**Background**

A grounds-care operator looks after lawns around housing estates and offices. It owns its machines, sends its own staff to them and pays for every repair. Its two-wheel-drive robots fail on banks and rough turf. It needs a four-wheel-drive robotic lawn mower.

**Goals**

- Climb and hold a 50% slope.
- Keep all four wheels on the ground when one front wheel meets a 50 mm rise.
- Turn round on the spot in a dead end without dragging its wheels sideways over the turf.
- Cut at least 220 mm wide, at any height from 35 to 65 mm, set by the machine itself.
- Run 3 h 45 min on a charge at 25.9 V and a mean draw of 70 W.
- Notice an obstacle at no more than 40 N.
- Let staff change blade, tyres and battery on site with hand tools, without taking off the main covers.

**Constraints**

- At most 800 mm long, 520 mm wide and 410 mm high, for the operator's shelters; at most 25 kg, for one person to lift.
- It backs into existing docks, whose two sprung contacts stand 148 and 184 mm above the ground and give 29.4 V at up to 8 A.
- It follows boundary wires already laid and reports its position by satellite and mobile network. Staff can also set it at the machine.
- It lives outdoors and is hosed down: electrical enclosures to IP45.
- Safety to IEC 60335-2-107, including feet and fingers near the cutter, an emergency stop, and a cutter that stops when the machine is lifted.
- 1,500 machines a year. This is a premium product: downtime costs the operator more than the purchase does.
- The maker is an outdoor-equipment firm with its own assembly hall, machine shop and sheet-metal shop, and regular suppliers of castings, forgings, mouldings, rubber, extrusions, gears, coatings and electronics.

## Design

**What the slope and the turf ask for**

The pieces add up to an estimated 22 kg, or 216 N, and I size the loads for that. A 50% slope is 26.6 degrees, so it pulls with 216 x 0.447 = 97 N. Rolling through grass adds about a tenth of the weight on the ground, 19 N. The wheels must give 116 N.

A knock counts as three times the static load. On a climb nearly all the weight moves to the rear, 108 N a wheel, so a rear wheel sees 324 N. Downhill I put half the weight on the front, 54 N a wheel and 162 N in a knock.

**Large wheels behind, small steered wheels in front**

Four equal large wheels would climb best. But turned far enough to spin the mower on the spot, two steered wheels 332 mm across need about 4 x 166 = 664 mm side by side, against 520 allowed. Four fixed wheels that skid round would fit, but they drag sideways over the turf.

So the rear wheels are 332 mm across and fixed in direction. The front ones are 122 mm across and 84 wide, and each swings within a radius of 74 mm. To turn about the middle of the rear axle they must stand at atan(378/159) = 67 degrees, in opposite directions. A tie rod cannot do that and also steer them together, so each has its own motor and 93 degrees of travel each way.

The blade sits between the axles. Its axis is 233 mm from each steering axis, which leaves 233 - 115 - 74 = 44 mm between the blade's circle and the swinging wheel.

**A joint between two bodies**

A rigid frame would lift a wheel on a 50 mm rise. Springs at each wheel would do, but they change the cutting height with load. I split the mower instead. The rear body carries battery and rear drives, the front body cutter and steering, and a passive joint lets them roll 12 degrees each way. Over the 318 mm front track that is 66 mm.

The joint also stops the rear body from pitching about its axle, so it takes the drives' peak reaction, 2 x 15 = 30 N m. A sideways knock on a front wheel, 0.6 x 162 = 97 N at 0.31 m, adds 30 N m in yaw, so together they reach 42 N m. A stainless pivot of 25 mm with a 17 mm bore then sees 35 MPa. Its two polymer bushes, 25 mm apart, take 1,700 N each, or 3.4 MPa. Rubber buffers end the roll.

**Drive, wheel by wheel**

| Axis | Needed | Given |
|---|---|---|
| All wheels, 50% slope | 116 N | rear 2 x 9 N m / 0.166 m = 108 N; front 2 x 2 N m / 0.061 m = 66 N |
| Steering, standing still | 0.8 x 54 N x 21 mm = 0.9 N m | 3.2 N m |
| Cutter lift | about 13 N of weight | 120 N |

The rear pair alone falls just short at its rating. If the nose goes light on a climb, its 15 N m peak gives 181 N for a while. At 30 and 80 rpm both axles run at about 0.5 m/s.

Each rear shaft runs in two 6804 bearings. The wheel overhangs, so the outer one takes 324 x 46.9 / 15.4 = 990 N in a knock, against a static rating near 2.4 kN. If the knock also pushes the tyre's foot outward with 0.6 of the load, that becomes (324 x 46.9 + 194 x 166) / 15.4 = 3,080 N. A hard sideways knock would therefore dent this bearing, a weak spot: the two must stand further apart, or the outer one be larger, and then be tested.

A worm motor turns each kingpin through 19 and 35 teeth. The worm holds the angle without a brake. From stop to stop the motor's shaft turns 343 degrees, so a single-turn encoder always knows the angle. The front wheel hangs on a knuckle bent from 6 mm aluminium. A knock with a side force of 0.6 of the load gives (97 x 95 + 162 x 61) / 294 = 65 MPa at its cable slot and up to twice that at the slot's edge; 5052-H32 yields near 190.

**Cutting, and keeping feet out**

A 230 mm star blade of spring steel sits on a 3,000 rpm motor without a gearbox. Raising the whole deck would move the guards with it, so only the motor moves. Its cup slides on two rods, driven by a self-locking screw, and sets 30 to 75 mm. An aluminium disc under the motor gives its heat to the blade's draught. Combs on the deck and behind the blade let grass through.

Each kingpin can drop 5 mm. Lifting the nose takes a magnet away from its switch, and the blade brakes. On slopes over 20 degrees, where the nose grows light, this counts only once the wheel also spins free. If only the tail is lifted, the front wheels stay loaded and the tilt sensor on the main board has to notice it. It must let a 50% slope pass, so 378 x 0.447 = 169 mm of lift there stays unnoticed: each rear wheel needs a short drop and a lift switch, as in front.

**Meeting an obstacle**

The bumper slides 20 mm on two guide screws against two springs, 14 N at rest and 84 N at the stop. I set its switch near 25 N, about 3 mm in. The springs take 49 N x 0.02 m = 1 J of the 3 J that 22 kg carries at 0.52 m/s; braking and the stop take the rest.

**What 1,500 a year allows**

At this number moulds pay for the shells: glass-filled PP for tub and chassis, ASA for the covers, PP for fenders, deck and bumper. Walls are mostly 2.5 to 3.2 mm with draft. Thermoformed shells would need separate bosses and gasket lands.

Motor flanges and pivot housing are die-cast in A380, with their seats bored afterwards. Shafts are turned from stainless bar. Plates that may still change are laser-cut and need no tool. The bolts of rear drives and body joint pull on aluminium nut plates, which spread their force over the moulded walls. Motors, bearings, seals, battery, screen and radio are bought.

**Water, power and leads**

Each body is closed by a 3 mm foam gasket squeezed to 1.9, and breathes through a membrane. The screen lies under a hinged lid in a bay that drains aft.

Power and data, cables of 8 and 5 mm, pass through the pivot's bore. Hub-motor leads run up inside the kingpins, clear of the tyres. The blade motor's lead has a slack loop for its lift. The stop button or the main switch drops a relay that feeds every drive. The radio sits high under plastic, the wire coils in the nose, away from the motor bridges.

**Building and repairing it**

Axles, legs, cutter and bumper are built aside and then fitted. The front body closes, the two bodies join at the pivot, and the rear cover follows. Wheels, battery and blade come last, so they also come off first: a snapped cap and one bolt for a rear wheel, four screws for the battery door, four for the blade. A motor needs a main cover off to reach its plug.

**Against the brief**

- Slope: climb to be tested, hold not met. The ratings add up to 174 N against 116, but a light nose cannot use its share, and the rear pair then draws on its peak. No wheel has a brake; shorted windings and gears must hold the mower, but will let it creep. Each wheel motor needs a brake that closes without current; what keeps it open while driving counts toward the 70 W.
- 50 mm rise: the joint gives 66 mm, but the guard behind the blade stands 25 mm above the ground and strikes the rise once the front wheel has passed. It must give way upward without baring the blade; whether the deck's guards, once lowered, still pass over the rise is to be tested.
- Turning on the spot: met, 67 degrees needed and 93 available; wear of the turf to be tested.
- Cut: met, 230 mm wide, 30 to 75 mm high.
- Running time: met at the stated draw, 25.9 V x 13.8 Ah / 70 W = 5.1 h, so the pack may lose a quarter of its charge as it ages. One of 10.35 Ah would save about 0.4 kg but give 3.8 h, a slack of only 2%. The fourth row of cells makes the pack 75 mm high, and the tub's floor lies 107 mm above the ground to hold it.
- Obstacle at 40 N: about 25 N expected at the bumper; to be tested, above all on the corners. Not met beside it or in reverse: the outer 38 mm of each side and the tail have no sensor, so the bumper must reach further out and the tail needs one too.
- Blade, tyres and battery on site: met for blade, battery and rear tyres; the effort of stretching a front tyre over its rim is to be tested.
- Size: met, about 692 x 463 x 364 mm.
- Mass: not shown yet; the pieces as sized add up to an estimated 22 kg, which leaves 3 for leads, wheel brakes and the other changes listed below, all still to be summed.
- Dock: met, contacts centred at 148 and 184 mm; 8 A fills the pack in about 1.7 h at best.
- Wire, position reports and setting at the machine: provided; reception to be tested.
- IP45: to be tested.
- IEC 60335-2-107: not met until a lifted tail stops the cutter and the deck keeps feet and fingers out; then to be tested, as is the time in which the emergency stop halts the blade.
- Cost: not costed.

Weak spots remain. A strip of 116 mm stays uncut inside each outer wheel face. The deck's lower edge stands 55 mm above the ground at its front tongue, 70 at the sides and about 96 behind the front wheels, so at most settings the blade runs lower than much of it. Where the tongue begins, the deck's inner corners lie only 123 mm from the blade's axis. A 250 mm blade would leave 106 mm uncut, but the wall would have to be cut away there; at 230 mm it stays closed, 123 - 115 = 8 mm clear. I expect the hardest probe tests right beside it, behind the front wheels. The lower edges must come down, at the cost of ground clearance, until no foot or finger reaches the blade; behind the front wheels they must also move back, out of the tyres' swing. Tub and chassis have sharp inside corners, which must be rounded, and the warp of the large mouldings is unknown and must be worked out before their moulds are cut. The trim strip's cut edge needs deburring by hand. A hard knock may shift the front body by an estimated 1 mm at the joint.

Not yet in the model that follows:

- Before release: drop and lift switches for the rear wheels, wheel brakes, the rear axles' new bearings, a rear guard that gives way, the wider bumper, a sensor at the tail, rounded inside corners in tub and chassis, and the deck's new lower edges, with mass, loads and mean draw summed anew.

design.py (build123d, millimetres) builds the pieces and their assembly, and ends with product, the parts list, where each made piece names the folder of its shop programs. Its other words: bodies: what moves as one, the first standing still; joins: how the copies of a body hold; joints: a tree, each at 0 in the pose drawn; stops: copies that meet at the end of a range; couples: gears, screws, belts and cables; rolls: how it runs on the floor; springs: their two ends; cables: drawn only; order: each copy with the way it comes from, and how far; show: about six seconds of the product at work; along: threaded on before the wire is fixed; yearly: how many are made in a year; spec: the ratings, loads, sizes and flows of such a product; drives: what moves each axis. Part 1 of 4:

FILE: design.py
"""Four-wheel-drive robotic lawn mower. Origin on the floor under the rear axle; it drives toward -Y, and +X is its left side."""
import functools
import math

from build123d import *


# Axes
AXLE_Z, REAR_X = 166, 198  # rear axle and body joint; middle of a rear wheel
KING_X, KING_Y, FRONT_Z = 159, -378, 61  # steering axes; front axle
BLADE_Y, BLADE_Z, CUT_LOW, CUT_HIGH = -208, 60, 30, 75  # blade axis and cutting heights
ROLL, STEER, DROP, BUMP, LID_OPEN, STOP_TRAVEL = 12, 93, 5, 20, 100, 2.5  # travels
SIDES = (1, -1)

# Screws for plastics: pilot hole, clearance hole, boss
BIG, MID, SMALL = (3.45, 4.6, 8.4), (2.9, 3.9, 7), (2.4, 3.3, 6)
M3_HOLE, M4_HOLE, M5_HOLE, SET_SCREW_L = 3.4, 4.5, 5.5, 6
GASKET_T, GASKET, GASKET_W = 3, 1.9, 3.2  # foam, the gap it is squeezed to, its width
REGISTER_H, REGISTER_PLAY = 7, 0.3  # ribs that reach up into a cover and centre it on its gasket
NUT_PLATE_T, CLINCH_D = 3, 6.4  # plates with self-clinching nuts M5 spread the bolts' force over the moulded walls
BOLT_RING, BOLT_RING_SEAT = (5, 1.5), (8.6, 1.15)  # the O-ring round each of their screws, and its seat
BEARING_D, BEARING_OD, BEARING_W, SEAL_W = 20, 32, 7, 7  # 6804-2RS
JOURNAL_D, SEAT_D = BEARING_D + 0.01, BEARING_OD + 0.01  # k5 and H7
FRONT_STRETCH, REAR_STRETCH, SHUT_OFF = 0.02, 0.004, 3  # share by which a tyre is smaller than its rim; lean of the faces on which a mould's halves shut
COVER_SPRUE, CHASSIS_SPRUE, CUP_SPRUE, SCAR_D, SCAR_H = (52, -12), (0, -330), (0, 22), 9, 0.7  # places of sprues, and the room that neighbours leave for their scars
O_RING_D, PIVOT_RING_D, O_RING_CORD, O_GROOVE_W, O_GROOVE_H = 62, 24, 2, 2.8, 1.5
BREATHER_D, REAR_BREATHER, FRONT_BREATHER = 12, (70, 8), (55, -402)

# Rear body
REAR_HALF, REAR_FRONT, REAR_BACK = 144, -80, 144
REAR_PLAN = [(101, REAR_FRONT, 20), (REAR_HALF, -76, 9), (REAR_HALF, 100, 50), (104, REAR_BACK, 30)]
REAR_SPLIT, TUB_Z, TUB_WALL, TUB_DRAFT = 210, 107, 3, 0.6
BARREL_Y, BARREL_Z, BARREL_R = -12, 143, 175  # the cover's arched top
REAR_WALL, COVER_DRAFT = 3, 1.2
REAR_POSTS = [(96, -54, 288), (105, 92, 260)]  # x, y, height of the joint
LANDING_HALF, LANDING_Y, LANDING_Z = 74, -44, 299
STOP_Y, STOP_D, STOP_TOP, WELL_R, BEZEL_Z, SWITCH_D, PLUNGER_D = -26, 45, 325, 33, 310, 19, 14.5
SWITCH_HEAD, HEAD_RING, HEAD_RING_SEAT, WELL_DRAINS = 24, 1, (21.6, 0.8), (36, 6, 4)  # the O-ring under the switch's head; circle, count and size of the well's drains
SCREEN, SCREEN_TILT, SCREEN_R, SCREEN_BAY = (118, 78, 7), 26, 161, (62, 20, 98)
DRAIN_HALF, GUTTER_W, GUTTER_H = 17, 7, 1.2  # the screen's bay opens aft, into a gutter that runs under the trim and down the tail
POWER_D, POWER_HOLE, POWER_BUTTON, POWER_AT = 16, 16.25, 12, 53  # main switch, in the bay's drain: so far behind the screen's middle
HINGE_X, HINGE_Y, HINGE_Z, HINGE_HALF, CHEEK, HINGE_SCREW_Y, PIN_D = 55, -67, 311, 18, 4, -52, 3
LID_HALF, LID_BACK, LID_T, LID_HEEL = 73, 112, 4, (7, 4.5)
TRIM_X, TRIM_W, TRIM_T, TRIM_ARC, TRIM_CORNER, TRIM_SCREWS = 82, 11, 1, (-20, 54.5), 50, [(82, -16), (82, 13), (82, 36), (56, 51.4)]  # x, and degrees behind the crest
PACK, PACK_Y, PACK_PLUG_X = (150, 72, 75), 78, 66  # battery: 28 cells in four nested rows
PAD, PAD_W, PAD_T = (166, 86, 3), 12, 2  # the foam frame that seals the bay and carries the pack, and the gap that is squeezed to
BAY_Z = TUB_Z + PACK[2]
DOOR, DOOR_SCREWS = (176, 116, 3), [(60, PACK_Y - 49), (60, PACK_Y + 49)]
BLOCK, CONTACT, CONTACT_X, CONTACT_DZ = (72, 76, 17), (60, 18, 1.5), 22, 18  # charging contacts at the tail
MAIN_BOARD, MAIN_AT, MAIN_HOLES = (144, 100), (-18, PACK_Y, 197), (52, 31)
MAIN_PLUGS = {"battery": (5, 10), "charger": (30, 42), "power": (62, 43), "left drive": (28, -42), "link": (-4, -42), "bus": (10.5, -42), "right drive": (-28, -42), "screen": (-65, 10),
              "stop": (-65, -12), "rain": (-65, 23)}
BOARD_T, PLUG_H = 1.6, 9
RAIN, RAIN_X = (30, 20, 5), -113  # rain sensor under the cover's crest
FINS, FIN_Z, FIN_H = range(44, 89, 11), (126, 176), 8  # on the tub's back wall, beside the contacts
REAR_REGISTERS = [(70, REAR_FRONT, 90), (REAR_HALF, 66, 180), (60, REAR_BACK, 270)]  # x, y, and the way inward
SHIELD_Y, SHIELD_HALF, SHIELD_Z, SHIELD_T, SHIELD_BACK, SHIELD_LIP = -66, 160, 25, 3, -28, (80, -97, 118)  # guard behind the blade
SHIELD_PITCH, SHIELD_SLOT, SHIELD_SCREWS = 24, (8, 62), [(24, -38), (120, -38)]  # its comb lets cut grass through, and no finger

# Rear drive, along the axle from the tub's side
FLANGE_HALF, FLANGE_T, FLANGE_BOLT, FLANGE_L, GEARBOX_PCD = 38, 6, 30, 36, 48
GEARBOX_D, GEARBOX_L, DRIVE_MOTOR_D, DRIVE_MOTOR_L, PILOT_H, OUTPUT_D, KEY_W = 56, 58, 52, 50, 2, 12, 4
WAVE_WASHER = (26.4, 31.6, 0.4, 1.6)  # bore, outside, sheet, working height; it takes up the stack's tolerances with 50 N
REAR_BEARINGS, REAR_SEAL_Z, REAR_SEAL_OD = (PILOT_H + WAVE_WASHER[3], 19), 27, 30
SHAFT_HEX, HEX_FROM, HEX_TO, COLLAR_D, SOCKET_TO = 17, 37, 58, 23, 23
SHAFT_START = PILOT_H + 0.5
STAY_T, STAY_W, STAY_ROOT, STAY_R = 3, 18, 40, 158

# Rear wheel, from its middle plane outward
TYRE_R, TYRE_HALF, KNOB_H, KNOBS, KNOB_PHASE = 163, 32, 3, 38, 6
CELL_R, DRIVE_LUG_R, DRIVE_LUG_H = (132, 150), (139, 142), 9  # the tyre's cells, and the rim's lugs that drive it
RIM_R, RIM_LAND, RIM_BACK, RIM_LIP_R, RIM_WALL = 128.5, 26, -29, 146, 3
RING_R, RING_IN, RING_FACE, RING_PCD, RING_SCREWS = 135, 111, 33, 245, 8
DISH_R, DISH_MOUTH, DISH_Z, DISH_TOP = 93, 105, 7, 12
INSERT_HEX, INSERT_L, INSERT_GROOVE, WASHER = 24, 22, (23, 9, 13), (8.4, 23, 4)
INSERT_Z = REAR_HALF + HEX_FROM - REAR_X
DISC_R, DISC_T, DISC_Z, DISC_SCREWS = 124, 1, -20, [(42, 22.5), (86, 67.5)]  # radius and first angle of four screws
REAR_CAP, FRONT_CAP = (21.5, 11, 2), (23.5, 9, 2.5)  # radius, height of the side, crown
CAP_FLOOR, BARB, HOOK_W, HOOKS = 3, 0.5, 8, (0, 90, 180, 270)
FENDER_R, FENDER_T, FENDER_STEP, FENDER_MID, FENDER_BANDS, LUG_W, LUG_T = 173.5, 2.5, 2, 23, (-4, 54), 26, 3
LUG_X = REAR_HALF + FLANGE_T + STAY_T - REAR_X
FENDER_PLAN = [(-38, -137, 30), (34, -137, 40), (31, 50, 400), (21, 142, 30), (-38, 142, 12)]
FENDER_STRAPS = [[(-49, -93, 0), (-20, -93, 60), (21, -80, 5), (21, -62, 5), (-49, -56, 0)], [(-49, 66, 0), (18, 72, 5), (17, 92, 5), (-49, 98, 0)]]  # raised, over the stays

# Body joint
PIVOT_D, PIVOT_BORE, PIVOT_FLANGE_D, PIVOT_FLANGE_T, PIVOT_PCD, PIVOT_SPIGOT, PIVOT_PLATE = 25, 17, 64, 5, 50, (20, 3), 52
HOUSING, HOUSING_BOLT, HOUSING_ENDS, BUSH_OD, BUSH_L, BUSH_T = (102, 72), FLANGE_BOLT, (-30, 15), 28, 21.5, 1.5
PEG_X, PEG_D, BUFFER_D, BUFFER_L = 42, 8, 15, 13
CROSS_Y, GUSSET_X, GUSSET_Z = REAR_POSTS[0][1], 30, 159  # the tub's cross wall; the chassis' gussets and cross rib
CLIP_T, CLIP_SLOT, PIVOT_GROOVE, KING_GROOVE = 1.2, 1.3, 23.9, 19  # DIN 471

# Front body
NOSE_Y, STEM_HALF, STEM_BACK, LOBE_X = -451, 80, -103, 209
FRONT_PLAN = [(80, NOSE_Y, 100), (150, -440, 200), (LOBE_X, -417, 44), (LOBE_X, -349, 40), (STEM_HALF, -332, 72), (STEM_HALF, STEM_BACK, 12)]
TRIM_PLAN = [(20, -476, 100), (55, -472, 18), (74, -452, 24), *FRONT_PLAN[1:]]
FRONT_SPLIT, LOBE_Z, CHANNEL_Z, CHANNEL_HALF, CHANNEL_FRONT = 200, 160, 130, 75, -381
CHASSIS_WALL, CHASSIS_PROUD, PAD_PROUD, CHASSIS_DRAFT, FRONT_WALL = 3.2, 0.7, 1.5, 0.75, 2.5  # the cover's whole edge stands on the chassis'
CHASSIS_FRONT, CHASSIS_BACK = NOSE_Y - PAD_PROUD, STEM_BACK + PAD_PROUD
FRONT_GASKET_IN = FRONT_WALL + 0.2 - GASKET_W
FRONT_REGISTERS = [(46, NOSE_Y, 90), (LOBE_X, -385, 180), (STEM_HALF, -215, 180), (STEM_HALF, -140, 180), (45, STEM_BACK, 270)]  # x, y, and the way inward
CROWN_Y, CROWN_Z, CROWN_R, BAND_H, BAND_PROUD, SKIN = -140, 261, 3000, 17, 2.4, 2.4
HOOD_PLAN, HOOD_Z, HOOD_KNEE, HOOD_R = [(60, -435, 48), (60, -122, 14)], 283, -294, 450
NECK_PLAN, NECK_Z, COLLAR_T, COLLAR_H, COLLAR_RIBS = [(45, -288, 41), (45, -132, 10)], 326, 4.5, 39, 9
TURRET_PLAN, TURRET_Z, TURRET_SHOULDER, TURRET_TOP = [(63, -311, 24), (63, -110, 24)], 312, 340, 361
TURRET_SLOPE, PAD_PLAN, PILLOWS = [(53, -297, 22), (53, -121, 22)], [(37, -274, 14), (37, -141, 14)], 4
BADGE_PLAN, BADGE_T = [(41, -405, 16), (29, -341, 16)], 3.5
FRONT_POSTS = [(194, -402, 204), (104, -426, 228), (62, -250, 228), (62, -122, 228)]  # x, y, height of the joint; the one over the wheel is low, so a short bit reaches it
TRIM_STUDS, STUD_H = [(184, -372), (76, -424), (69, -180)], 8
TURRET_SCREWS, PAD_STUDS = [(28, -240), (28, -156)], (-254, -160)
RADIO, RADIO_Y, RADIO_EAR, RADIO_COLLAR = (38, 52, 12), -207, 31, 9
FRONT_BOARD, FRONT_AT, FRONT_HOLES = (134, 88), (0, -329, 149), (60, 38)
FRONT_PLUGS = {"link": (46.5, 37), "bus": (33, 37), "radio": (20, 38), "home": (6, 38), "lift": (-10, 38), "blade": (-33, 36), "left hub": (60, 16), "right hub": (-60, 16),
               "left steering": (60, -16), "right steering": (-60, -16), "bump": (-16, -38), "left coil": (48, -38), "right coil": (-48, -38)}
COIL, COIL_AT, COIL_REACH = (14, 16), (68, -433, 181), 14  # boundary-wire coils, on posts in the nose
DECK_SCREWS = [(62, -150), (62, -272), (36, -356)]
DECK_PLAN = [(64, -386, 10), (64, -313, 6), (180, -304, 20), (202, -299, 10), (208, -236, 300), (204, -172, 5), (153, -166, 8), (136, -128, 60), (111, -101, 10)]
DOME_R, DOME_TOP, DOME_FOOT_R, DOME_FOOT, DECK_FALL, DECK_WALL = 137, 195, 145, 172, 0.2, 2.8
GUARD_Z, COMB_Z, DECK_LEG, VENT_D, VENT_PITCH = 70, 55, (185, 88), 7, 11.5

# Bumper
BAR_Y, BAR_R, BAR_DEPTH, BAR_HALF, BAR_Z, BAR_WALL = -522, 735, 33, 193, (152, 202), 3
CHIN_Z, CHIN_HALF, CHIN_BACK = 111, (140, 100), 11
LINK_HALF, LINK_Z, FRAME_HALF, FRAME_Z, FRAME_T, FRAME_H = 46, (171, 199.5), 61, (156.5, 205), 3, 12.5
LINK_END = CHASSIS_FRONT - FRAME_T - BUMP
GUIDE_X, GUIDE_Z, GUIDE_Y, GUIDE_D, GUIDE_L, GUIDE_TUBE, FRAME_SCREW = 28, 170, -503, 8, 80, 14.5, (56, 185)  # the guides are longer than the chin is deep below them
YAW, NOTCH_BACK, NOTCH_Z, MAGNET, MAGNET_Y, MAGNET_Z = 2, -395, 178, (6, 15, 5), CHASSIS_FRONT, 169
GUIDE_INSERT, MAGNET_INSERT = (8, 12.7), (6.4, 9.5)  # holes for heat-set inserts M6 and M5
ARM_END, EAR_X, BARB_X, BARB_FROM, BARB_Y, BARB_Z = -447, 197, 198.5, -480, -451, 165  # a barb on each side arm catches in an ear of the chassis
SPRING_OD, SPRING_WIRE, SPRING_FREE, SPRING_Y = 19.2, 1.6, 55, -506.5  # both together 14 N at rest and 84 N at the stop
SPRING_L = CHASSIS_FRONT - FRAME_T - SPRING_Y
HALL, BUMP_HALL = (12, 18, 4), (0, -434, 187)

# Steering and front wheel
KNUCKLE_T, KNUCKLE_HALF, KNUCKLE_BEND, KNUCKLE_IN, KNUCKLE_TOP = 6, 30, 10, 58, 137
KING_D, KING_PLAY, KING_FLANGE_D, KING_FLANGE_T, KING_PCD, KING_LAND_D, KING_BORE, KING_FLATS, KING_TOP = 20, 0.06, 46, 7, 35, 24, 14, 18, 215
SKIRT_R, SKIRT_Z = 33, 143
KING_SEAL_Z, KING_SEAL_OD, KING_SEAT_D, KING_BUSH_L, KING_BUSH_FLANGE, KING_MAGNET_H = 146, 35, 23, 11.5, 30, 3
MODULE, GEAR_TEETH, PINION_TEETH, GEAR_W, GEAR_TOP, BACKLASH = 1.5, 35, 19, 8, 195, 0.15  # from stop to stop the pinion, and with it the encoder, turns 343 degrees
GEAR_SEAT, GEAR_END, GEAR_HUB, GEAR_BORE, PINION_HUB, PINION_SCREW_Z = 186, 207, (26, 30), (KING_D, KING_FLATS + KING_PLAY, 5.5), (20, 7.5), 3.5
STOP_PIN_D, STOP_PIN_R, DROP_HALL, STANDOFF = 5, 20, (25.5, 122), (4.2, 12)  # the drop switch's radius and angle from the kingpin
KING_LAND_Z, KING_CLIP_Z = LOBE_Z - BUSH_T, GEAR_END + DROP
CLIP_AT, LEAD_SLOT, LEAD_GROOVE = (10, 111), (11, 20, 95), (5, 4.5)  # the hub's lead: screw of its clip, its slot in the knuckle and the height of that, its groove in the kingpin
GEAR_CENTRES = MODULE * (GEAR_TEETH + PINION_TEETH) / 2
PLATE_Z, PLATE_T, PLATE_POSTS = 203, 3, [(x, y) for x in (-28, 9) for y in (-27, 27)]  # from the pinion
WORM_BOX, WORM_END, WORM_PILOT, WORM_SHAFT, WORM_FLAT, WORM_HOLES = (58, 40, 33), 18, 13, 8, 7, [(x, y) for x in (-35, 13) for y in (-15, 15)]
SMALL_TYRE_R, SMALL_TYRE_HALF, BLOCKS, BLOCK_H = 58, 42, 16, 3
SMALL_RIM_R, SMALL_DOME_R, SMALL_DOME_Z, SMALL_FLOOR_Z = 46, 48, 56, 48
SMALL_LIP, SMALL_KEY = (48, 3), (44, 6)  # radius and width of the rim's inner flange, and of the four keys that drive the tyre
HUB_D, HUB_ENDS, STATOR_D, STATOR_PCD, ROTOR_PCD, HUB_LEAD = 84, (-34, 28), 44, 30, 22, 4

# Cutter
BLADE_D, BLADE_T, BLADE_TIP, BLADE_PCD, SPIGOT_D, BEVEL, BEVEL_L, BLADE_LAND = 230, 2, 11, 32, 16, 25, 45, 0.3
BLADE_HUB_D, BLADE_HUB_T, BLADE_HUB_H, BLADE_BOSS_D, SPINDLE_D = 44, 7, 17, 22, 10
CUP_R, CUP_Z, CUP_TOP, CUP_WALL, LUG_H = 37, BLADE_Z + 24, 222, 3.2, 30
CUTTER_MOTOR_D, CUTTER_MOTOR_L, CUTTER_PCD, CUTTER_PILOT, CUTTER_RING_D = 60, 72, 45, 34, 54
COOLER_D, COOLER_T = 130, 3  # lies on the motor's pilot, with thermal paste, in the blade's draught
ROD_X, ROD_Y, ROD_D, ROD_PLAY, ROD_PRESS, ROD_ENDS, ROD_THREAD, ROD_BUSH_OD = 36, -247, 10, 0.15, 0.06, (140, 243), 15, 12
SCREW_Y, SCREW_D, SCREW_L, LEAD, NUT_PCD, LIFT_MOTOR_D, LIFT_PCD = -260, 8, 80, 2, 16, 32, 26
THROAT_Z, WIPER_T, WIPER_D, HOME_AT = 150, 3, (71.4, 82.4), (24, -264)
ROD_SEAT_Z = CUP_TOP - LUG_H - 1 + CUT_LOW - BLADE_Z


# ---------------------------------------------------------------- sketches and drafted bodies
def slope(degrees):
    return math.tan(math.radians(degrees))


def polar(radius, degrees):
    return radius * math.cos(math.radians(degrees)), radius * math.sin(math.radians(degrees))


def circle_of(diameter, count, start=0):
    return [polar(diameter / 2, start + k * 360 / count) for k in range(count)]


def both(half):
    """The left half's corners or places, and their mirror images."""
    return [*half, *[(-p[0], *p[1:]) for p in reversed(half)]]


def oblong(width, length, radius, x=0, y=0):
    return [(x + a * width / 2, y + b * length / 2, radius) for a, b in ((1, -1), (1, 1), (-1, 1), (-1, -1))]


def set_in(corners, inset, z=0):
    """For each corner (x, y, radius) of a counter-clockwise outline that is set in: its tip and radius, the ways in and out, and the turn."""
    points = [Vector(c[0], c[1], z) for c in corners]
    for k, corner in enumerate(corners):
        a, b = (points[k] - points[k - 1]).normalized(), (points[(k + 1) % len(points)] - points[k]).normalized()
        turn, na, nb = math.atan2(a.cross(b).Z, a.dot(b)), Vector(-a.Y, a.X), Vector(-b.Y, b.X)
        radius = max(corner[2] - math.copysign(1, turn) * inset, 0.5) if len(corner) > 2 and corner[2] else 0
        yield points[k] + (na + nb) * (inset / (1 + na.dot(nb))), radius, a, b, turn


def outline(corners, inset=0, z=0):
    """A face through corners (x, y, radius), set in by inset."""
    runs = []
    for tip, radius, a, b, turn in set_in(corners, inset, z):
        if radius:
            reach = radius * math.tan(abs(turn) / 2)
            runs.append((tip - a * reach, tip + (b - a).normalized() * radius * (1 / math.cos(turn / 2) - 1), tip + b * reach))
        else:
            runs.append((tip,))
    edges = []
    for before, run in zip([runs[-1], *runs], runs):
        edges.append(Edge.make_line(before[-1], run[0]))
        if len(run) == 3:
            edges.append(Edge.make_three_point_arc(*run))
    return Face(Wire(edges))


def section(*corners):
    """A half section (radius, z, corner radius) to revolve about Z."""
    return Plane.XZ * outline(corners)


def tiers(corners, *levels):
    """A body of one outline, ruled through levels (z, inset)."""
    return Solid.make_loft([outline(corners, inset, z).outer_wire() for z, inset in levels], ruled=True)


def drafted(corners, base, tip, inset=0, draft=1.0):
    """A body that narrows from its base toward its tip."""
    return tiers(corners, (base, inset), (tip, inset + abs(tip - base) * slope(draft)))


def pin(x, y, tip, root, d, draft=0.0):
    """A round boss or core, d across at its tip and wider toward its root."""
    plane, length = Plane((x, y, tip), x_dir=(1, 0, 0), z_dir=(0, 0, math.copysign(1, root - tip))), abs(root - tip)
    return Solid.make_cone(d / 2, d / 2 + length * slope(draft), length, plane) if draft else Solid.make_cylinder(d / 2, length, plane)


def cored(x, y, mouth, floor, d):
    """A cored hole, d across at its mouth, with draft."""
    return pin(x, y, floor, mouth, d - abs(floor - mouth) * 2 * slope(0.55), 0.55)


def rib(start, end, tip, root, thick, draft=0.6):
    """A rib between two places, thick at its root."""
    way = Vector(*end) - Vector(*start)
    return Pos(*start) * Rot(0, 0, math.degrees(math.atan2(way.Y, way.X))) * drafted(oblong(way.length, thick, 0, way.length / 2), root, tip, 0, draft)


def brick(x0, x1, y0, y1, z0, z1):
    return Solid.make_box(abs(x1 - x0), abs(y1 - y0), abs(z1 - z0), Plane((min(x0, x1), min(y0, y1), min(z0, z1))))


def along_x(y, z, d, x0=-300, x1=300):
    return Solid.make_cylinder(d / 2, abs(x1 - x0), Plane((min(x0, x1), y, z), x_dir=(0, 0, -1), z_dir=(1, 0, 0)))


def along_y(x, z, d, y0, y1):
    return Solid.make_cylinder(d / 2, abs(y1 - y0), Plane((x, min(y0, y1), z), x_dir=(0, 0, -1), z_dir=(0, 1, 0)))


def arch(y, top, radius, y0, y1, bottom):
    """All that lies under an arc about X whose crest is at y and top."""
    points = [Vector(-300, v, top - radius + math.sqrt(radius**2 - (v - y) ** 2)) for v in (y0, (y0 + y1) / 2, y1)]
    feet = [points[2], Vector(-300, y1, bottom), Vector(-300, y0, bottom), points[0]]
    return Solid.extrude(Face(Wire([Edge.make_three_point_arc(*points), *[Edge.make_line(a, b) for a, b in zip(feet, feet[1:])]])), (600, 0, 0))


def edges_off(part, foot, axis=Axis.Z):
    """The rim of a body's crown: the edges of the faces that look along the axis, but for those between two of them."""
    crown = [e for f in part.faces() if f.normal_at().dot(axis.direction) > 0.5 and f.center().dot(axis.direction) > foot for e in f.edges()]
    return [e for e in crown if sum(e.is_same(other) for other in crown) == 1]


def frame(x, y, z, way=(0, 0, 1), first=None):
    """A place whose Z points along way."""
    return Location(Plane((x, y, z), x_dir=first or ((0, 0, 1) if way[0] else (1, 0, 0)), z_dir=way))


UP, DOWN, FORE, AFT = (0, 0, 1), (0, 0, -1), (0, -1, 0), (0, 1, 0)


def registers(places, floor, split, wall):
    """Ribs on a lower half's wall, whose tips stand inside the cover's wall; floor gives the height under a place."""
    top, gap = split + GASKET + REGISTER_H, wall + REGISTER_PLAY
    seat = Solid.extrude(Plane.XZ.offset(-5) * outline([(0, split), (gap, split), (gap + (top + 1 - split) * slope(3), top + 1), (0, top + 1)]), (0, -10, 0))
    blade = lambda foot: rib((1.5, 0), (gap + 4.5, 0), top, foot, 1.7 + 2 * (top - foot) * slope(0.55), 0.55) - seat
    return [Pos(s * x, y) * Rot(0, 0, 90 + s * (way - 90)) * blade(floor(x, y) - 1) for x, y, way in places for s in SIDES]


def plate_slot(x, y, width, length, foot):
    """Cut out of the ribs on which a nut plate stands until its screws are in."""
    return drafted(oblong(width, length, 0, x, y), foot + 5, foot, 0, 3)


def nut_plate(size, hole, nuts):
    with BuildPart() as plate:
        with BuildSketch():
            RectangleRounded(size, size, 5)
            Circle(hole / 2, mode=Mode.SUBTRACT)
            with Locations(*nuts):
                Circle(CLINCH_D / 2, mode=Mode.SUBTRACT)
        extrude(amount=NUT_PLATE_T)
    return plate.part


def square_of(x, y=None):
    return [p[:2] for p in oblong(2 * x, 2 * (y or x), 0)]


def bolt_ring_seats(places):
    return [pin(x, y, BOLT_RING_SEAT[1], -1, BOLT_RING_SEAT[0], 2) for x, y in places]


# ---------------------------------------------------------------- rear body
def bay_plan():
    return oblong(PACK[0] + 1, PACK[1] + 1, 4, 0, PACK_Y)


@functools.cache
def tub_skin(wall):
    """The tub's outside, or with wall the room in it. Slides form the upright sides."""
    floor, top = TUB_Z + wall, REAR_SPLIT + bool(wall)
    with BuildPart() as skin:
        add(drafted(both(REAR_PLAN), top, floor, wall, TUB_DRAFT if wall else 0))
        fillet(skin.edges().group_by(Axis.Z)[0], 6 - wall)
        add(drafted(bay_plan(), TUB_Z - 1, BAY_Z + wall, -wall - (PACK[2] + 1) * slope(1)), mode=Mode.SUBTRACT)
        add([pin(x, y, z - TUB_WALL + wall, TUB_Z - 1, 12 + 2 * wall, 1) for x, y, z in both(REAR_POSTS)], mode=Mode.SUBTRACT)
    return skin.part


def main_holes():
    return [(MAIN_AT[0] + x, MAIN_AT[1] + y) for x, y, _ in oblong(2 * MAIN_HOLES[0], 2 * MAIN_HOLES[1], 0)]


def tub_side_holes(s):
    ends = (s * (REAR_HALF - 6), s * (REAR_HALF + 1))
    return [along_x(0, AXLE_Z, GEARBOX_D + 1, *ends), *[along_x(y, AXLE_Z + z, M5_HOLE, *ends) for y, z, _ in oblong(2 * FLANGE_BOLT, 2 * FLANGE_BOLT, 0)]]


def hub_way():
    """Through the front wall and the cross wall, for the hub of the body joint."""
    return frame(0, 0, AXLE_Z, AFT) * pin(0, 0, CROSS_Y + 2, REAR_FRONT - 1, 38.5, 0.55)


def tub_front_holes():
    ends = (REAR_FRONT - 1, REAR_FRONT + 6)
    return [hub_way(), *[along_y(x, AXLE_Z + z, M5_HOLE, *ends) for x, z, _ in oblong(2 * HOUSING_BOLT, 2 * HOUSING_BOLT, 0)]]


def tub_back_holes():
    return [along_y(x, AXLE_Z + z, M4_HOLE, REAR_BACK - 6, REAR_BACK + 1) for x, z, _ in oblong(2 * CONTACT_X, 2 * CONTACT_DZ, 0)]


def make_rear_tub():
    floor, foot, slot = TUB_Z + TUB_WALL, AXLE_Z - FLANGE_HALF, 2 * (TUB_WALL + NUT_PLATE_T + 1.4)
    slots = [plate_slot(s * REAR_HALF, 0, slot, 2 * FLANGE_HALF, foot) for s in SIDES] + [plate_slot(0, REAR_FRONT, 2 * FLANGE_HALF, slot, foot)]
    ledges = [((2 - REAR_HALF, -20), (REAR_HALF - 2, -20)), *[((s * (REAR_HALF - 2), 20), (s * (REAR_HALF - 12), 20)) for s in SIDES], *[((x, REAR_FRONT + 2), (x, REAR_FRONT + 12)) for x in (-20, 20)]]
    with BuildPart() as tub:
        add(tub_skin(0))
        add(tub_skin(TUB_WALL), mode=Mode.SUBTRACT)
        add([pin(x, y, z, REAR_SPLIT, 11.6 + 2 * TUB_WALL, 1) for x, y, z in both(REAR_POSTS)])  # hollow posts for the cover's screws
        add([rib((1.8 - REAR_HALF, CROSS_Y), (REAR_HALF - 1.8, CROSS_Y), REAR_SPLIT, floor - 1, 3.5, 0.55),
             *[rib((s * PEG_X, REAR_FRONT + 1.5), (s * PEG_X, CROSS_Y + 0.6), REAR_SPLIT - 7, floor - 1, 3.2, 0.55) for s in SIDES]])  # a box behind the body joint
        add([rib((s * (PACK[0] / 2 + 2), -CROSS_Y), (s * (REAR_HALF - 2), -CROSS_Y), BAY_Z + 2, floor - 1, 2.8, 0.55) for s in SIDES])  # braces from the bay to the side walls
        add([pin(x, y, z - TUB_WALL, TUB_Z - 1, 12, 1) for x, y, z in both(REAR_POSTS)], mode=Mode.SUBTRACT)
        add([pin(x, y, TUB_Z + 17, floor - 1, BIG[2], 1) for x, y in both(DOOR_SCREWS + SHIELD_SCREWS)])
        add([pin(x, y, MAIN_AT[2], BAY_Z + 2, SMALL[2], 1) for x, y in main_holes()])
        add([rib((s * PEG_X, CROSS_Y), (s * PEG_X, 22), floor + 12, floor - 1, 2.2) for s in SIDES] + [rib(*ends, foot + 4, floor - 1, 2.2) - slots for ends in ledges])
        add(registers(REAR_REGISTERS, lambda x, y: floor, REAR_SPLIT, REAR_WALL))
        add([frame(0, REAR_BACK, 0, AFT) * rib((s * x, -FIN_Z[0]), (s * x, -FIN_Z[1]), FIN_H, -1, 2.4, 1) for s in SIDES for x in FINS])
        add([pin(x, y, z - 5, z + 1, BIG[1]) for x, y, z in both(REAR_POSTS)] + [cored(x, y, TUB_Z - 1, TUB_Z + 14, BIG[0]) for x, y in both(DOOR_SCREWS + SHIELD_SCREWS)]
            + [cored(x, y, MAIN_AT[2] + 1, BAY_Z + TUB_WALL, SMALL[0]) for x, y in main_holes()]
            + [pin(PACK_PLUG_X, PACK_Y, BAY_Z - 1, BAY_Z + 4, 15), pin(*REAR_BREATHER, TUB_Z - 1, floor + 1, BREATHER_D + 0.2)], mode=Mode.SUBTRACT)
        add(tub_side_holes(1) + tub_side_holes(-1) + tub_front_holes() + tub_back_holes(), mode=Mode.SUBTRACT)
    return tub.part


@functools.cache
def make_nut_plate():
    return nut_plate(2 * FLANGE_HALF, GEARBOX_D + 1.5, square_of(FLANGE_BOLT))


def make_rear_guard():
    """A comb behind the blade, with a lip that roofs the gap to the deck."""
    (lip, front, crest), (width, top), under, wall = SHIELD_LIP, SHIELD_SLOT, TUB_Z - SHIELD_T, SHIELD_T + 0.4
    plan = both([(lip, front, 8), (lip + 12, SHIELD_Y - 3, 6), (SHIELD_HALF, SHIELD_Y - 3, 2), (SHIELD_HALF, SHIELD_BACK, 8)])
    ramp = Solid.extrude(Plane.YZ.offset(-200) * outline([(SHIELD_Y + 2, SHIELD_Z), (SHIELD_BACK, SHIELD_Z), (SHIELD_BACK, TUB_Z), (SHIELD_Y + 18, TUB_Z)]), (400, 0, 0))
    pitches = range(-(SHIELD_HALF // SHIELD_PITCH), SHIELD_HALF // SHIELD_PITCH + 1)
    with BuildPart() as guard:
        add(drafted(plan, TUB_Z, under, 0, 3))
        add(rib((1 - SHIELD_HALF, SHIELD_Y), (SHIELD_HALF - 1, SHIELD_Y), SHIELD_Z, under + 1, wall, 0.55))
        add(rib((7 - lip, front + 2), (lip - 7, front + 2), crest, TUB_Z - 1, 2.8, 0.55))  # upstand that narrows the gap under the chassis
        add([rib(((k - 0.5) * SHIELD_PITCH, SHIELD_Y - 1), ((k - 0.5) * SHIELD_PITCH, SHIELD_Y + 19), SHIELD_Z + 6, under + 1, 2.8, 0.55) - ramp for k in pitches[1:]])
        add([Pos(k * SHIELD_PITCH, SHIELD_Y) * comb_gap(width, top, 8, SHIELD_Z) for k in pitches], mode=Mode.SUBTRACT)
        add([pin(x, y, TUB_Z, under, BIG[1], 1) for x, y in both(SHIELD_SCREWS)] + [pin(x, y, TUB_Z, under, 13, 1) for x, y, _ in both(REAR_POSTS[:1])], mode=Mode.SUBTRACT)
    return guard.part


def on_barrel(x, degrees, radius):
    """A place on the arched top, so many degrees behind its crest."""
    return Pos(x, BARREL_Y, BARREL_Z) * Rot(-degrees, 0, 0) * Pos(0, 0, radius)


def under_barrel(radius):
    return arch(BARREL_Y, BARREL_Z + radius, radius, REAR_FRONT - 10, REAR_BACK + 4, REAR_SPLIT - 20)


def landing_plan():
    return both([(LANDING_HALF, REAR_FRONT - 20, 0), (LANDING_HALF, LANDING_Y, 5), (WELL_R, LANDING_Y, 5), (WELL_R, STOP_Y + WELL_R, WELL_R - 1)])


@functools.cache
def rear_cover_skin(wall):
    foot, (half, near, far) = REAR_SPLIT + GASKET - bool(wall), SCREEN_BAY
    bay = both([(half, near, 5), (half, far, 5), (DRAIN_HALF, far + 4, 8), (DRAIN_HALF, REAR_BACK - 10, 0)])
    with BuildPart() as skin:
        add(drafted(both(REAR_PLAN), foot, 330, wall, COVER_DRAFT))
        add(under_barrel(BARREL_R - wall), mode=Mode.INTERSECT)
        fillet(edges_off(skin.part, foot), 5.5 - wall)
        add(drafted(landing_plan(), 330, LANDING_Z - wall, -wall - 0.5), mode=Mode.SUBTRACT)
        add(drafted(bay, 330, 245, -wall - 1) & on_barrel(0, SCREEN_TILT, SCREEN_R - wall) * brick(-90, 90, -90, 90, 0, 80), mode=Mode.SUBTRACT)
    return skin.part


def trim_screw_places(radius):
    return [on_barrel(s * x, a, radius) for x, a in TRIM_SCREWS for s in SIDES]


def power_place():
    return on_barrel(0, SCREEN_TILT, SCREEN_R) * Pos(0, POWER_AT)


def barrel_z(y, radius):
    return BARREL_Z + math.sqrt(radius**2 - (y - BARREL_Y) ** 2)


def rear_cover_moulding():
    inner, lead = BARREL_R - REAR_WALL, on_barrel(0, SCREEN_TILT, SCREEN_R).position
    with BuildPart() as cover:
        add(rear_cover_skin(0))
        add(rear_cover_skin(REAR_WALL), mode=Mode.SUBTRACT)
        add(rib((0, LID_BACK), (0, REAR_BACK + 2), REAR_SPLIT + 5, 280, GUTTER_W + 1) - under_barrel(BARREL_R - GUTTER_H), mode=Mode.SUBTRACT)
        add([pin(x, y, z, 330, BIG[2], 0.6) & under_barrel(inner + 1) for x, y, z in both(REAR_POSTS)])
        add([cored(x, y, z - 1, barrel_z(y, inner) - 0.5, BIG[0]) for x, y, z in both(REAR_POSTS)] + [pin(s * HINGE_X, HINGE_SCREW_Y, LANDING_Z + 1, LANDING_Z - 5, MID[1]) for s in SIDES]
            + [pin(0, STOP_Y, LANDING_Z + 1, LANDING_Z - 5, SWITCH_D + 0.4), pin(0, lead.Y, lead.Z - 12, lead.Z + 8, 16, 1)], mode=Mode.SUBTRACT)
    return cover.part


def make_rear_cover():
    with BuildPart() as cover:
        add(rear_cover_moulding())
        with Locations(*trim_screw_places(BARREL_R - 2)):
            Cylinder(M3_HOLE / 2, 8, mode=Mode.SUBTRACT)
        add(power_place() * pin(0, 0, 1, -REAR_WALL - 1, POWER_HOLE), mode=Mode.SUBTRACT)
    return cover.part


def gasket(plan, inset):
    with BuildPart() as seal:
        extrude(outline(both(plan), inset), GASKET_T, dir=UP)
        extrude(outline(both(plan), inset + GASKET_W), GASKET_T, dir=UP, mode=Mode.SUBTRACT)
    return seal.part


def make_rear_gasket():
    return gasket(REAR_PLAN, 0)


def lid_plan():
    notch = WELL_R - 1
    left = [(notch, STOP_Y + notch, notch - 1), (notch, HINGE_Y + 7.5, 2), (LID_HALF, HINGE_Y + 7.5, 2), (LID_HALF, LID_BACK, 45)]
    return both(left)


def lid_pin_holes(s):
    return [along_x(HINGE_Y, HINGE_Z, PIN_D + 0.2, s * (HINGE_X - HINGE_HALF), s * (HINGE_X + HINGE_HALF))]


def make_display_lid():
    half, inner = HINGE_HALF - CHEEK - 0.5, BARREL_R + 0.1
    with BuildPart() as lid:
        add(drafted(lid_plan(), 250, 335, -1))
        add(under_barrel(inner + LID_T), mode=Mode.INTERSECT)
        fillet(edges_off(lid.part, 260), 1.2)
        add([drafted(oblong(2 * half, 12, 0, s * HINGE_X, HINGE_Y + 5), HINGE_Z, 325, 0, 0.6) & under_barrel(inner + LID_T - 0.5) for s in SIDES])
        add(drafted(oblong(30, 14, 4, 0, LID_BACK), 250, 290, 0) & under_barrel(inner + LID_T - 0.8))  # finger tab
        add(under_barrel(inner), mode=Mode.SUBTRACT)
        add([along_x(HINGE_Y, HINGE_Z, 8.6, s * (HINGE_X - half - 0.1), s * (HINGE_X + half + 0.1)) for s in SIDES])
        with Locations(*[Pos(s * HINGE_X, HINGE_Y, HINGE_Z) * Rot(-LID_OPEN, 0, 0) for s in SIDES]):
            Box(2 * half - 4, LID_HEEL[1], LID_HEEL[0], align=(Align.CENTER, Align.CENTER, Align.MAX))  # heels that stop the open lid
        add([*lid_pin_holes(1), *lid_pin_holes(-1), pin(*COVER_SPRUE, BARREL_Z + inner + SCAR_H, BARREL_Z + inner - 2, SCAR_D, 5)], mode=Mode.SUBTRACT)
    return lid.part


@functools.cache
def make_hinge_base():
    """Origin on the landing, under the pin."""
    front, back, high, boss = REAR_FRONT + 2 - HINGE_Y, LANDING_Y - 1.5 - HINGE_Y, HINGE_Z - LANDING_Z, HINGE_SCREW_Y - HINGE_Y
    stop = LID_HEEL[1] / 2 + 1.48
    with BuildPart() as base:
        extrude(Plane.YZ * outline([(front, 0), (back + 1, 0), (back + 1, 3), (6, 3.4, 1), (5.5, high + 6, 5), (front + 0.5, high + 2.5, 3)]), HINGE_HALF + 1, both=True)
        add(drafted([(HINGE_HALF, front - 2, 0), (HINGE_HALF, back, 5), (-HINGE_HALF, back, 5), (-HINGE_HALF, front - 2, 0)], 0, 25, 0, 0.6), mode=Mode.INTERSECT)
        add(drafted(oblong(2 * (HINGE_HALF - CHEEK), 30, 1, 0, front + 18.5), 25, 3, -0.25, 0.6), mode=Mode.SUBTRACT)
        add(drafted(oblong(2 * (HINGE_HALF - CHEEK), 10, 0, 0, front), 25, high + 0.5, -0.25, 0.6), mode=Mode.SUBTRACT)
        add([rib((-HINGE_HALF + 2, stop), (HINGE_HALF - 2, stop), high - 4.6, 2, 3), pin(0, boss, high + 0.5, 2, MID[2], 1)])
        add([along_x(0, high, PIN_D), cored(0, boss, -1, high - 1.2, MID[0])], mode=Mode.SUBTRACT)
    return base.part


def make_trim_strip():
    """A U round the lid. Origin on the axis of the arched top."""
    (first, last), r, half = TRIM_ARC, BARREL_R + TRIM_T / 2, TRIM_X + TRIM_W / 2
    plan, corners = both([(half, -200, 0), (half, TRIM_CORNER / 2, TRIM_CORNER)]), Rot(math.degrees(TRIM_CORNER / 2 / r) - last, 0, 0)
    with BuildPart() as strip:
        with BuildSketch(Plane.XZ.rotated((-first, 0, 0))):
            with Locations((0, r)):
                Rectangle(2 * half + 2, TRIM_T)
        revolve(axis=Axis((0, 0, 0), (-1, 0, 0)), revolution_arc=last - first + 2)
        add(corners * Solid.extrude(outline(plan), (0, 0, 200)), mode=Mode.INTERSECT)
        add(corners * Solid.extrude(outline(plan, TRIM_W), (0, 0, 200)), mode=Mode.SUBTRACT)
        with Locations(*[Rot(-a, 0, 0) * Pos(x, 0, BARREL_R) for x, a in both(TRIM_SCREWS)]):
            Cylinder(M3_HOLE / 2, 6, mode=Mode.SUBTRACT)
    return strip.part


def bezel_plan():
    return both([(WELL_R - 0.6, REAR_FRONT + 2.5 - STOP_Y, 4), (WELL_R - 0.6, WELL_R - 0.6, WELL_R - 1.6)])


def bezel_notches():
    """They let out what drains from the well and the grille."""
    return [rib((s * 14, REAR_FRONT - STOP_Y), (s * 14, REAR_FRONT - STOP_Y + 8), 2.5, -1, 7, 5) for s in SIDES]


def make_stop_bezel():
    """Origin on the landing, on the button's axis."""
    high, rim = BEZEL_Z - LANDING_Z, STOP_D / 2 + 1
    with BuildPart() as bezel:
        add(drafted(bezel_plan(), 0, high, 0, 2))
        fillet(bezel.edges().group_by(Axis.Z)[-1], 1.5)
        add(drafted(bezel_plan(), -1, high - 2, 2, 2), mode=Mode.SUBTRACT)
        revolve(section((rim, high - 1), (rim + 2.8, high - 1), (rim + 2.2, high + 6, 0.8), (rim + 0.3, high + 6, 0.8)), Axis.Z)
        add(pin(0, 0, 0, high - 1, SWITCH_D + 8, 1))
        add([pin(0, 0, high + 1, -1, SWITCH_D + 0.2, 0.6), pin(0, 0, O_GROOVE_H, -1, SWITCH_D + 2 * O_GROOVE_W - 0.4), pin(0, 0, high - HEAD_RING_SEAT[1], high + 1, HEAD_RING_SEAT[0])], mode=Mode.SUBTRACT)
        add([pin(x, y, high - 3, high + 1, WELL_DRAINS[2]) for x, y in circle_of(*WELL_DRAINS[:2])] + bezel_notches(), mode=Mode.SUBTRACT)
        sound = [(x, y) for x in range(-24, 25, 4) for y in range(-45, -16, 4) if math.hypot(x, y) > rim + 8.5] + circle_of(2 * WELL_R - 9.2, 44)
        add([pin(x, y, high - 3, high + 1, 2) for x, y in sound], mode=Mode.SUBTRACT)
    return bezel.part


def make_stop_cap():
    """Origin on the plunger's end."""
    r, top = STOP_D / 2, 3
    with BuildPart() as cap:
        revolve(section((0, 0), (PLUNGER_D / 2 + 0.05, 0), (PLUNGER_D / 2 + 0.05, -3), (PLUNGER_D / 2 + 1.8, -3), (PLUNGER_D / 2 + 1.9, 0, 0.5), (r - 2.4, -0.5, 1), (r - 2.1, -6.5), (r, -6.5),
                        (r - 0.4, top - 0.7, 3), (r / 2, top, 40), (0, top)), Axis.Z)
    return cap.part


def make_battery_door():
    """Origin under the middle of the bay, on the tub's floor."""
    with BuildPart() as door:
        add(drafted(oblong(*DOOR[:2], 8), -PAD_T, -PAD_T - DOOR[2], 0, 3))
        add([pin(x, y - PACK_Y, 0, -PAD_T - 1, BIG[2] + 1, 2) for x, y in both(DOOR_SCREWS)])
        add([rib((-DOOR[0] / 2 + 6, y), (DOOR[0] / 2 - 6, y), -PAD_T - 8, -PAD_T - 1, 2, 1) for y in (-40, 0, 40)])
        add([pin(x, y - PACK_Y, -8, 1, BIG[1]) for x, y in both(DOOR_SCREWS)], mode=Mode.SUBTRACT)
    return door.part


def make_door_pad():
    with BuildPart() as pad:
        with BuildSketch():
            RectangleRounded(*PAD[:2], 6)
            RectangleRounded(PAD[0] - 2 * PAD_W, PAD[1] - 2 * PAD_W, 4, mode=Mode.SUBTRACT)
        extrude(amount=PAD[2])
    return pad.part


def stud_pockets():
    """They hold the nuts that clamp the contacts to their studs, metal on metal."""
    return [Pos(x, y) * drafted(circle_of(8.5, 6), BLOCK[2] + 1, BLOCK[2] - 3.4, 0, 0.6) for x, y, _ in oblong(2 * CONTACT_X, 2 * CONTACT_DZ, 0)]


def make_contact_block():
    """Origin on the tub's back wall; Z points aft."""
    studs = [p[:2] for p in oblong(2 * CONTACT_X, 2 * CONTACT_DZ, 0)]
    with BuildPart() as block:
        add(drafted(oblong(*BLOCK[:2], 8), 0, BLOCK[2], 0, 3))
        fillet(block.edges().group_by(Axis.Z)[-1], 3)
        add(drafted(oblong(*BLOCK[:2], 8), -1, BLOCK[2] - 2.5, 2.5, 3), mode=Mode.SUBTRACT)
        add([pin(x, y, 0, BLOCK[2] - 1, 11.5, 1) for x, y in studs])
        add([pin(x, y, BLOCK[2] + 1, -1, M4_HOLE, 0.55) for x, y in studs] + stud_pockets(), mode=Mode.SUBTRACT)
    return block.part


@functools.cache
def make_charging_contact():
    with BuildPart() as contact:
        with BuildSketch():
            RectangleRounded(*CONTACT[:2], 4)
            with Locations((CONTACT_X, 0), (-CONTACT_X, 0)):
                Circle(M4_HOLE / 2, mode=Mode.SUBTRACT)
        extrude(amount=CONTACT[2])
    return contact.part


def bare_board(size, holes):
    with BuildPart() as board:
        with BuildSketch():
            RectangleRounded(*size, 3)
            with GridLocations(2 * holes[0], 2 * holes[1], 2, 2):
                Circle(1.6, mode=Mode.SUBTRACT)
        extrude(amount=BOARD_T)
    return board.part


def make_main_board():
    return bare_board(MAIN_BOARD, MAIN_HOLES)


def make_front_board():
    return bare_board(FRONT_BOARD, FRONT_HOLES)


# ---------------------------------------------------------------- rear drive and body joint
def o_ring_groove(bore=O_RING_D):
    r = bore / 2 - 0.3
    return section((r - 0.1, -1), (r + O_GROOVE_W + 0.1, -1), (r + O_GROOVE_W - 0.1, O_GROOVE_H), (r + 0.1, O_GROOVE_H))


def motor_flange_casting():
    """Origin on the tub's side; Z points outward."""
    with BuildPart() as flange:
        add(drafted(oblong(2 * FLANGE_HALF, 2 * FLANGE_HALF, 8), 0, FLANGE_T, 0, 2))
        revolve(section((0, 1), (20.2, 1), (19.2, FLANGE_L, 1.5), (0, FLANGE_L)), Axis.Z)
        revolve(o_ring_groove(), Axis.Z, mode=Mode.SUBTRACT)
        add(bolt_ring_seats(square_of(FLANGE_BOLT)), mode=Mode.SUBTRACT)
        add([pin(x, y, FLANGE_T, 0, M5_HOLE, 1.5) for x, y, _ in oblong(2 * FLANGE_BOLT, 2 * FLANGE_BOLT, 0)] + [pin(x, y, FLANGE_T, 0, M4_HOLE, 1.5) for x, y in circle_of(GEARBOX_PCD, 4)], mode=Mode.SUBTRACT)
    return flange.part


def flange_bore():
    seat, step, lip = SEAT_D / 2, REAR_BEARINGS[1] + BEARING_W, REAR_SEAL_Z + SEAL_W
    return [(seat + 0.5, 0), (seat, 0.5), (seat, step), (REAR_SEAL_OD / 2, step), (REAR_SEAL_OD / 2, lip), (12, lip), (12, FLANGE_L)]


@functools.cache
def make_motor_flange():
    with BuildPart() as flange:
        add(motor_flange_casting())
        revolve(section((0, 0), *flange_bore(), (0, FLANGE_L)), Axis.Z, mode=Mode.SUBTRACT)
    return flange.part

@functools.cache
def make_rear_shaft():
    r, start, (near, far) = JOURNAL_D / 2, SHAFT_START, REAR_BEARINGS
    with BuildPart() as shaft:
        revolve(section((OUTPUT_D / 2 + 0.01, start), (r - 0.5, start), (r, start + 0.5), (r, near + BEARING_W), (COLLAR_D / 2, near + BEARING_W), (COLLAR_D / 2, far), (r, far), (r, HEX_TO - 1.5), (r - 1.5, HEX_TO),
                        (4, HEX_TO), (4, HEX_TO - 20), (3.4, HEX_TO - 20), (3.4, HEX_TO - 24), (0, HEX_TO - 24 - 3.4 / slope(70)), (0, SOCKET_TO + 5.9 / slope(70)), (5.9, SOCKET_TO), (OUTPUT_D / 2 + 0.01, SOCKET_TO - 0.5)), Axis.Z)
        with BuildSketch(Plane.XY.offset(HEX_FROM)):
            Circle(r + 1)
            RegularPolygon((SHAFT_HEX - 0.06) / 2, 6, major_radius=False, mode=Mode.SUBTRACT)
        extrude(amount=HEX_TO, mode=Mode.SUBTRACT)
        add(brick(0, OUTPUT_D / 2 + 1.8, -KEY_W / 2, KEY_W / 2, 0, SOCKET_TO - 3), mode=Mode.SUBTRACT)  # keyway to DIN 6885
    return shaft.part


@functools.cache
def make_fender_stay():
    """Origin on the axle; X points up and Y aft."""
    with BuildPart() as stay:
        with BuildSketch() as flat:
            RectangleRounded(2 * FLANGE_HALF + 4, 2 * FLANGE_HALF + 4, 10)
            for angle in FENDER_BANDS:
                add(Rot(0, 0, angle) * outline([(0, -STAY_ROOT / 2), (STAY_R + STAY_W / 2, -STAY_W / 2, STAY_W / 2 - 1), (STAY_R + STAY_W / 2, STAY_W / 2, STAY_W / 2 - 1), (0, STAY_ROOT / 2)]))
            offset(amount=4)
            offset(amount=-4)
            Circle(GEARBOX_PCD / 2 + 5, mode=Mode.SUBTRACT)
            with GridLocations(2 * FLANGE_BOLT, 2 * FLANGE_BOLT, 2, 2):
                Circle(M5_HOLE / 2, mode=Mode.SUBTRACT)
            with Locations(*[polar(STAY_R, a) for a in FENDER_BANDS]):
                Circle(M4_HOLE / 2, mode=Mode.SUBTRACT)
        extrude(flat.sketch, STAY_T)
    return stay.part


def fender_holes():
    return [along_x(*polar(STAY_R, 90 - a + FENDER_MID), M4_HOLE, LUG_X - 1, LUG_X + LUG_T + 2) for a in FENDER_BANDS]


@functools.cache
def fender_drum(radius):
    """The crowned surface about the axle, as a solid."""
    with BuildPart() as drum:
        with BuildSketch():
            with BuildLine():
                ThreePointArc((-56, radius - 5), (-8, radius), (40, radius - 5))
                Polyline((40, radius - 5), (40, 0), (-56, 0), (-56, radius - 5))
            make_face()
        revolve(axis=Axis.X, revolution_arc=180)
    return drum.part


def fender_straps(inset, radius):
    return [drafted(plan, 100, 190, inset - 0.6, 0.6) & fender_drum(radius) for plan in FENDER_STRAPS]


@functools.cache
def make_left_fender():
    """Origin in the middle of the wheel; Z points to the middle of the arc."""
    with BuildPart() as fender:
        add(drafted(FENDER_PLAN, 90, 190, -0.5, 0.6))
        add(fender_drum(FENDER_R), mode=Mode.INTERSECT)
        fillet(edges_off(fender.part, 100), 1.5)
        add(fender_straps(0, FENDER_R + FENDER_STEP))
        add([fender_drum(FENDER_R - FENDER_T), *fender_straps(FENDER_T, FENDER_R + FENDER_STEP - FENDER_T)], mode=Mode.SUBTRACT)
        for angle in FENDER_BANDS:
            y, z = polar(STAY_R, 90 - angle + FENDER_MID)
            add(drafted(oblong(LUG_T + 2, LUG_W, 0, LUG_X + LUG_T / 2 - 0.7, y), 170, z - 8, 0, 0.55) & fender_drum(FENDER_R + 1))
        add([brick(LUG_X, -70, -160, 160, 80, 200), *fender_holes()], mode=Mode.SUBTRACT)
    return fender.part


def make_right_fender():
    with BuildPart() as fender:
        add(make_left_fender())
        mirror(about=Plane.YZ, mode=Mode.REPLACE)
    return fender.part


def pivot_housing_casting():
    """Origin on the tub's front wall; Z points forward."""
    back, front = HOUSING_ENDS
    with BuildPart() as housing:
        add(drafted(oblong(*HOUSING, 8), 0, FLANGE_T, 0, 2))
        revolve(section((0, back), (18, back), (18.8, 0), (18.8, FLANGE_T - 1), (18.2, front), (0, front)), Axis.Z)
        add([pin(s * PEG_X, 0, FLANGE_T + BUFFER_L, FLANGE_T - 1, PEG_D, 1.5) for s in SIDES])
        revolve(o_ring_groove(), Axis.Z, mode=Mode.SUBTRACT)
        add(bolt_ring_seats(square_of(HOUSING_BOLT)), mode=Mode.SUBTRACT)
        add([pin(x, y, FLANGE_T, 0, M5_HOLE, 1.5) for x, y, _ in oblong(2 * HOUSING_BOLT, 2 * HOUSING_BOLT, 0)], mode=Mode.SUBTRACT)
        add([pin(s * PEG_X, 0, FLANGE_T + 6, 0, 3.5, 2) for s in SIDES], mode=Mode.SUBTRACT)
    return housing.part


def housing_bore():
    (back, front), r = HOUSING_ENDS, BUSH_OD / 2
    return [(r, back), (r, front - 0.5), (r + 0.5, front)]


def make_pivot_housing():
    with BuildPart() as housing:
        add(pivot_housing_casting())
        revolve(section((0, HOUSING_ENDS[0]), *housing_bore(), (0, HOUSING_ENDS[1])), Axis.Z, mode=Mode.SUBTRACT)
    return housing.part


PIVOT_CLIP_Z = PIVOT_FLANGE_T + HOUSING_ENDS[1] - HOUSING_ENDS[0] + 2 * BUSH_T + 0.2
PIVOT_L = PIVOT_CLIP_Z + 4.8


def make_pivot():
    """Origin on the chassis' back wall; Z points aft."""
    r, groove, bore, spigot, end = PIVOT_D / 2 - 0.03, PIVOT_GROOVE / 2, PIVOT_BORE / 2, PIVOT_SPIGOT[0] / 2, -PIVOT_SPIGOT[1]  # groove to DIN 471
    with BuildPart() as pivot:
        revolve(section((bore + 0.5, end), (spigot - 0.4, end), (spigot, end + 0.4), (spigot, 0), (PIVOT_FLANGE_D / 2, 0), (PIVOT_FLANGE_D / 2, PIVOT_FLANGE_T), (r, PIVOT_FLANGE_T), (r, PIVOT_CLIP_Z), (groove, PIVOT_CLIP_Z), (groove, PIVOT_CLIP_Z + CLIP_SLOT),
                        (r, PIVOT_CLIP_Z + CLIP_SLOT), (r, PIVOT_L - 1), (r - 1, PIVOT_L), (bore + 1, PIVOT_L), (bore, PIVOT_L - 1), (bore, end + 0.5)), Axis.Z)
        with PolarLocations(PIVOT_PCD / 2, 4, 45):
            Hole(M5_HOLE / 2)
    return pivot.part


def make_pivot_nut_plate():
    return nut_plate(PIVOT_PLATE, PIVOT_SPIGOT[0] + 2, circle_of(PIVOT_PCD, 4, 45))


# ---------------------------------------------------------------- wheels
def tread_block(corners, height, dimple=None, flank=14):
    """A block that stands on Z = 0, rooted below it."""
    block = tiers(corners, (-3, -slope(flank) * (height + 3)), (height, 0))
    return block - tiers(corners, (height - 0.8, dimple + 0.3), (height + 1, dimple - 0.3)) if dimple else block


def on_tread(angle, radius, z, lean=0):
    return Rot(0, 0, angle) * Pos(radius, 0, z) * Rot(0, 90 - lean, 0)


def tyre_cells():
    pitch = 360 / KNOBS
    cell = [(*polar(r, a * (pitch / 2 - 0.6)), 2) for r, a in zip((*CELL_R, *reversed(CELL_R)), (-1, -1, 1, 1))]
    return [Rot(0, 0, k * pitch) * drafted(cell, -TYRE_HALF - 1, RIM_LAND - 4, 0, 0.7) for k in range(KNOBS)]


def drive_lugs():
    """One in every second cell of the tyre."""
    pitch = 360 / KNOBS
    lug = [polar(r, a * (pitch / 2 - 0.7)) for r, a in zip((*DRIVE_LUG_R, *reversed(DRIVE_LUG_R)), (-1, -1, 1, 1))]
    return [Rot(0, 0, k * pitch) * drafted(lug, RIM_BACK - 1, RIM_BACK + DRIVE_LUG_H) for k in range(0, KNOBS, 2)]


@functools.cache
def make_rear_tyre():
    """A flexible tyre whose cells open toward the body."""
    pitch, bore = 360 / KNOBS, RIM_R * (1 - REAR_STRETCH) - 0.1
    seat = bore + (RIM_LAND - RIM_BACK) * slope(0.7)
    square, bar = tread_block(oblong(9.5, 9.5, 0), KNOB_H, 2.4), tread_block(oblong(7.5, 8, 0), KNOB_H, 2.1)
    hexagon, lug = tread_block(circle_of(9.5, 6, 30), KNOB_H, 2.1), tread_block(oblong(8, 6.5, 0), KNOB_H - 0.8, 1.9)
    rows = [(square, 0, TYRE_R, 0, 0), (bar, 0.5, TYRE_R - 1, -14, -8), (hexagon, 0.5, TYRE_R - 1, 14, 8), *[(lug, 0, TYRE_R - 4.6, s * 26, s * 26) for s in SIDES]]
    with BuildPart() as tyre:
        revolve(section((seat, RIM_BACK), (RIM_LIP_R + 1, RIM_BACK), (RIM_LIP_R + 1.2, -TYRE_HALF), (TYRE_R - 6.5, -TYRE_HALF, 7), (TYRE_R + 2.6, 0, 70), (TYRE_R - 6.3, TYRE_HALF - 1.5, 8),
                        (RING_R + 0.6, TYRE_HALF + 0.4), (RING_R + 0.4, RIM_LAND), (bore, RIM_LAND)), Axis.Z)
        add(tyre_cells(), mode=Mode.SUBTRACT)
        add([on_tread(KNOB_PHASE + (k + shift) * pitch, r, z, lean) * knob for knob, shift, r, z, lean in rows for k in range(KNOBS)])
        add([Rot(0, 0, KNOB_PHASE + (k + 0.5) * pitch) * Pos(TYRE_R - 15, 0, TYRE_HALF - 0.7) * tread_block(oblong(6, 3.5, 0), 1.2) for k in range(KNOBS)])  # ribs on the shoulder
    return tyre.part


def hook_windows(radius, floor):
    return [Rot(0, 0, a) * (brick(radius - 3.2, radius + 2, -HOOK_W / 2 - 0.6, HOOK_W / 2 + 0.6, floor - CAP_FLOOR - 1, floor + 1) & pin(0, 0, floor - 6, floor + 2, 2 * radius + 0.4)) for a in HOOKS]
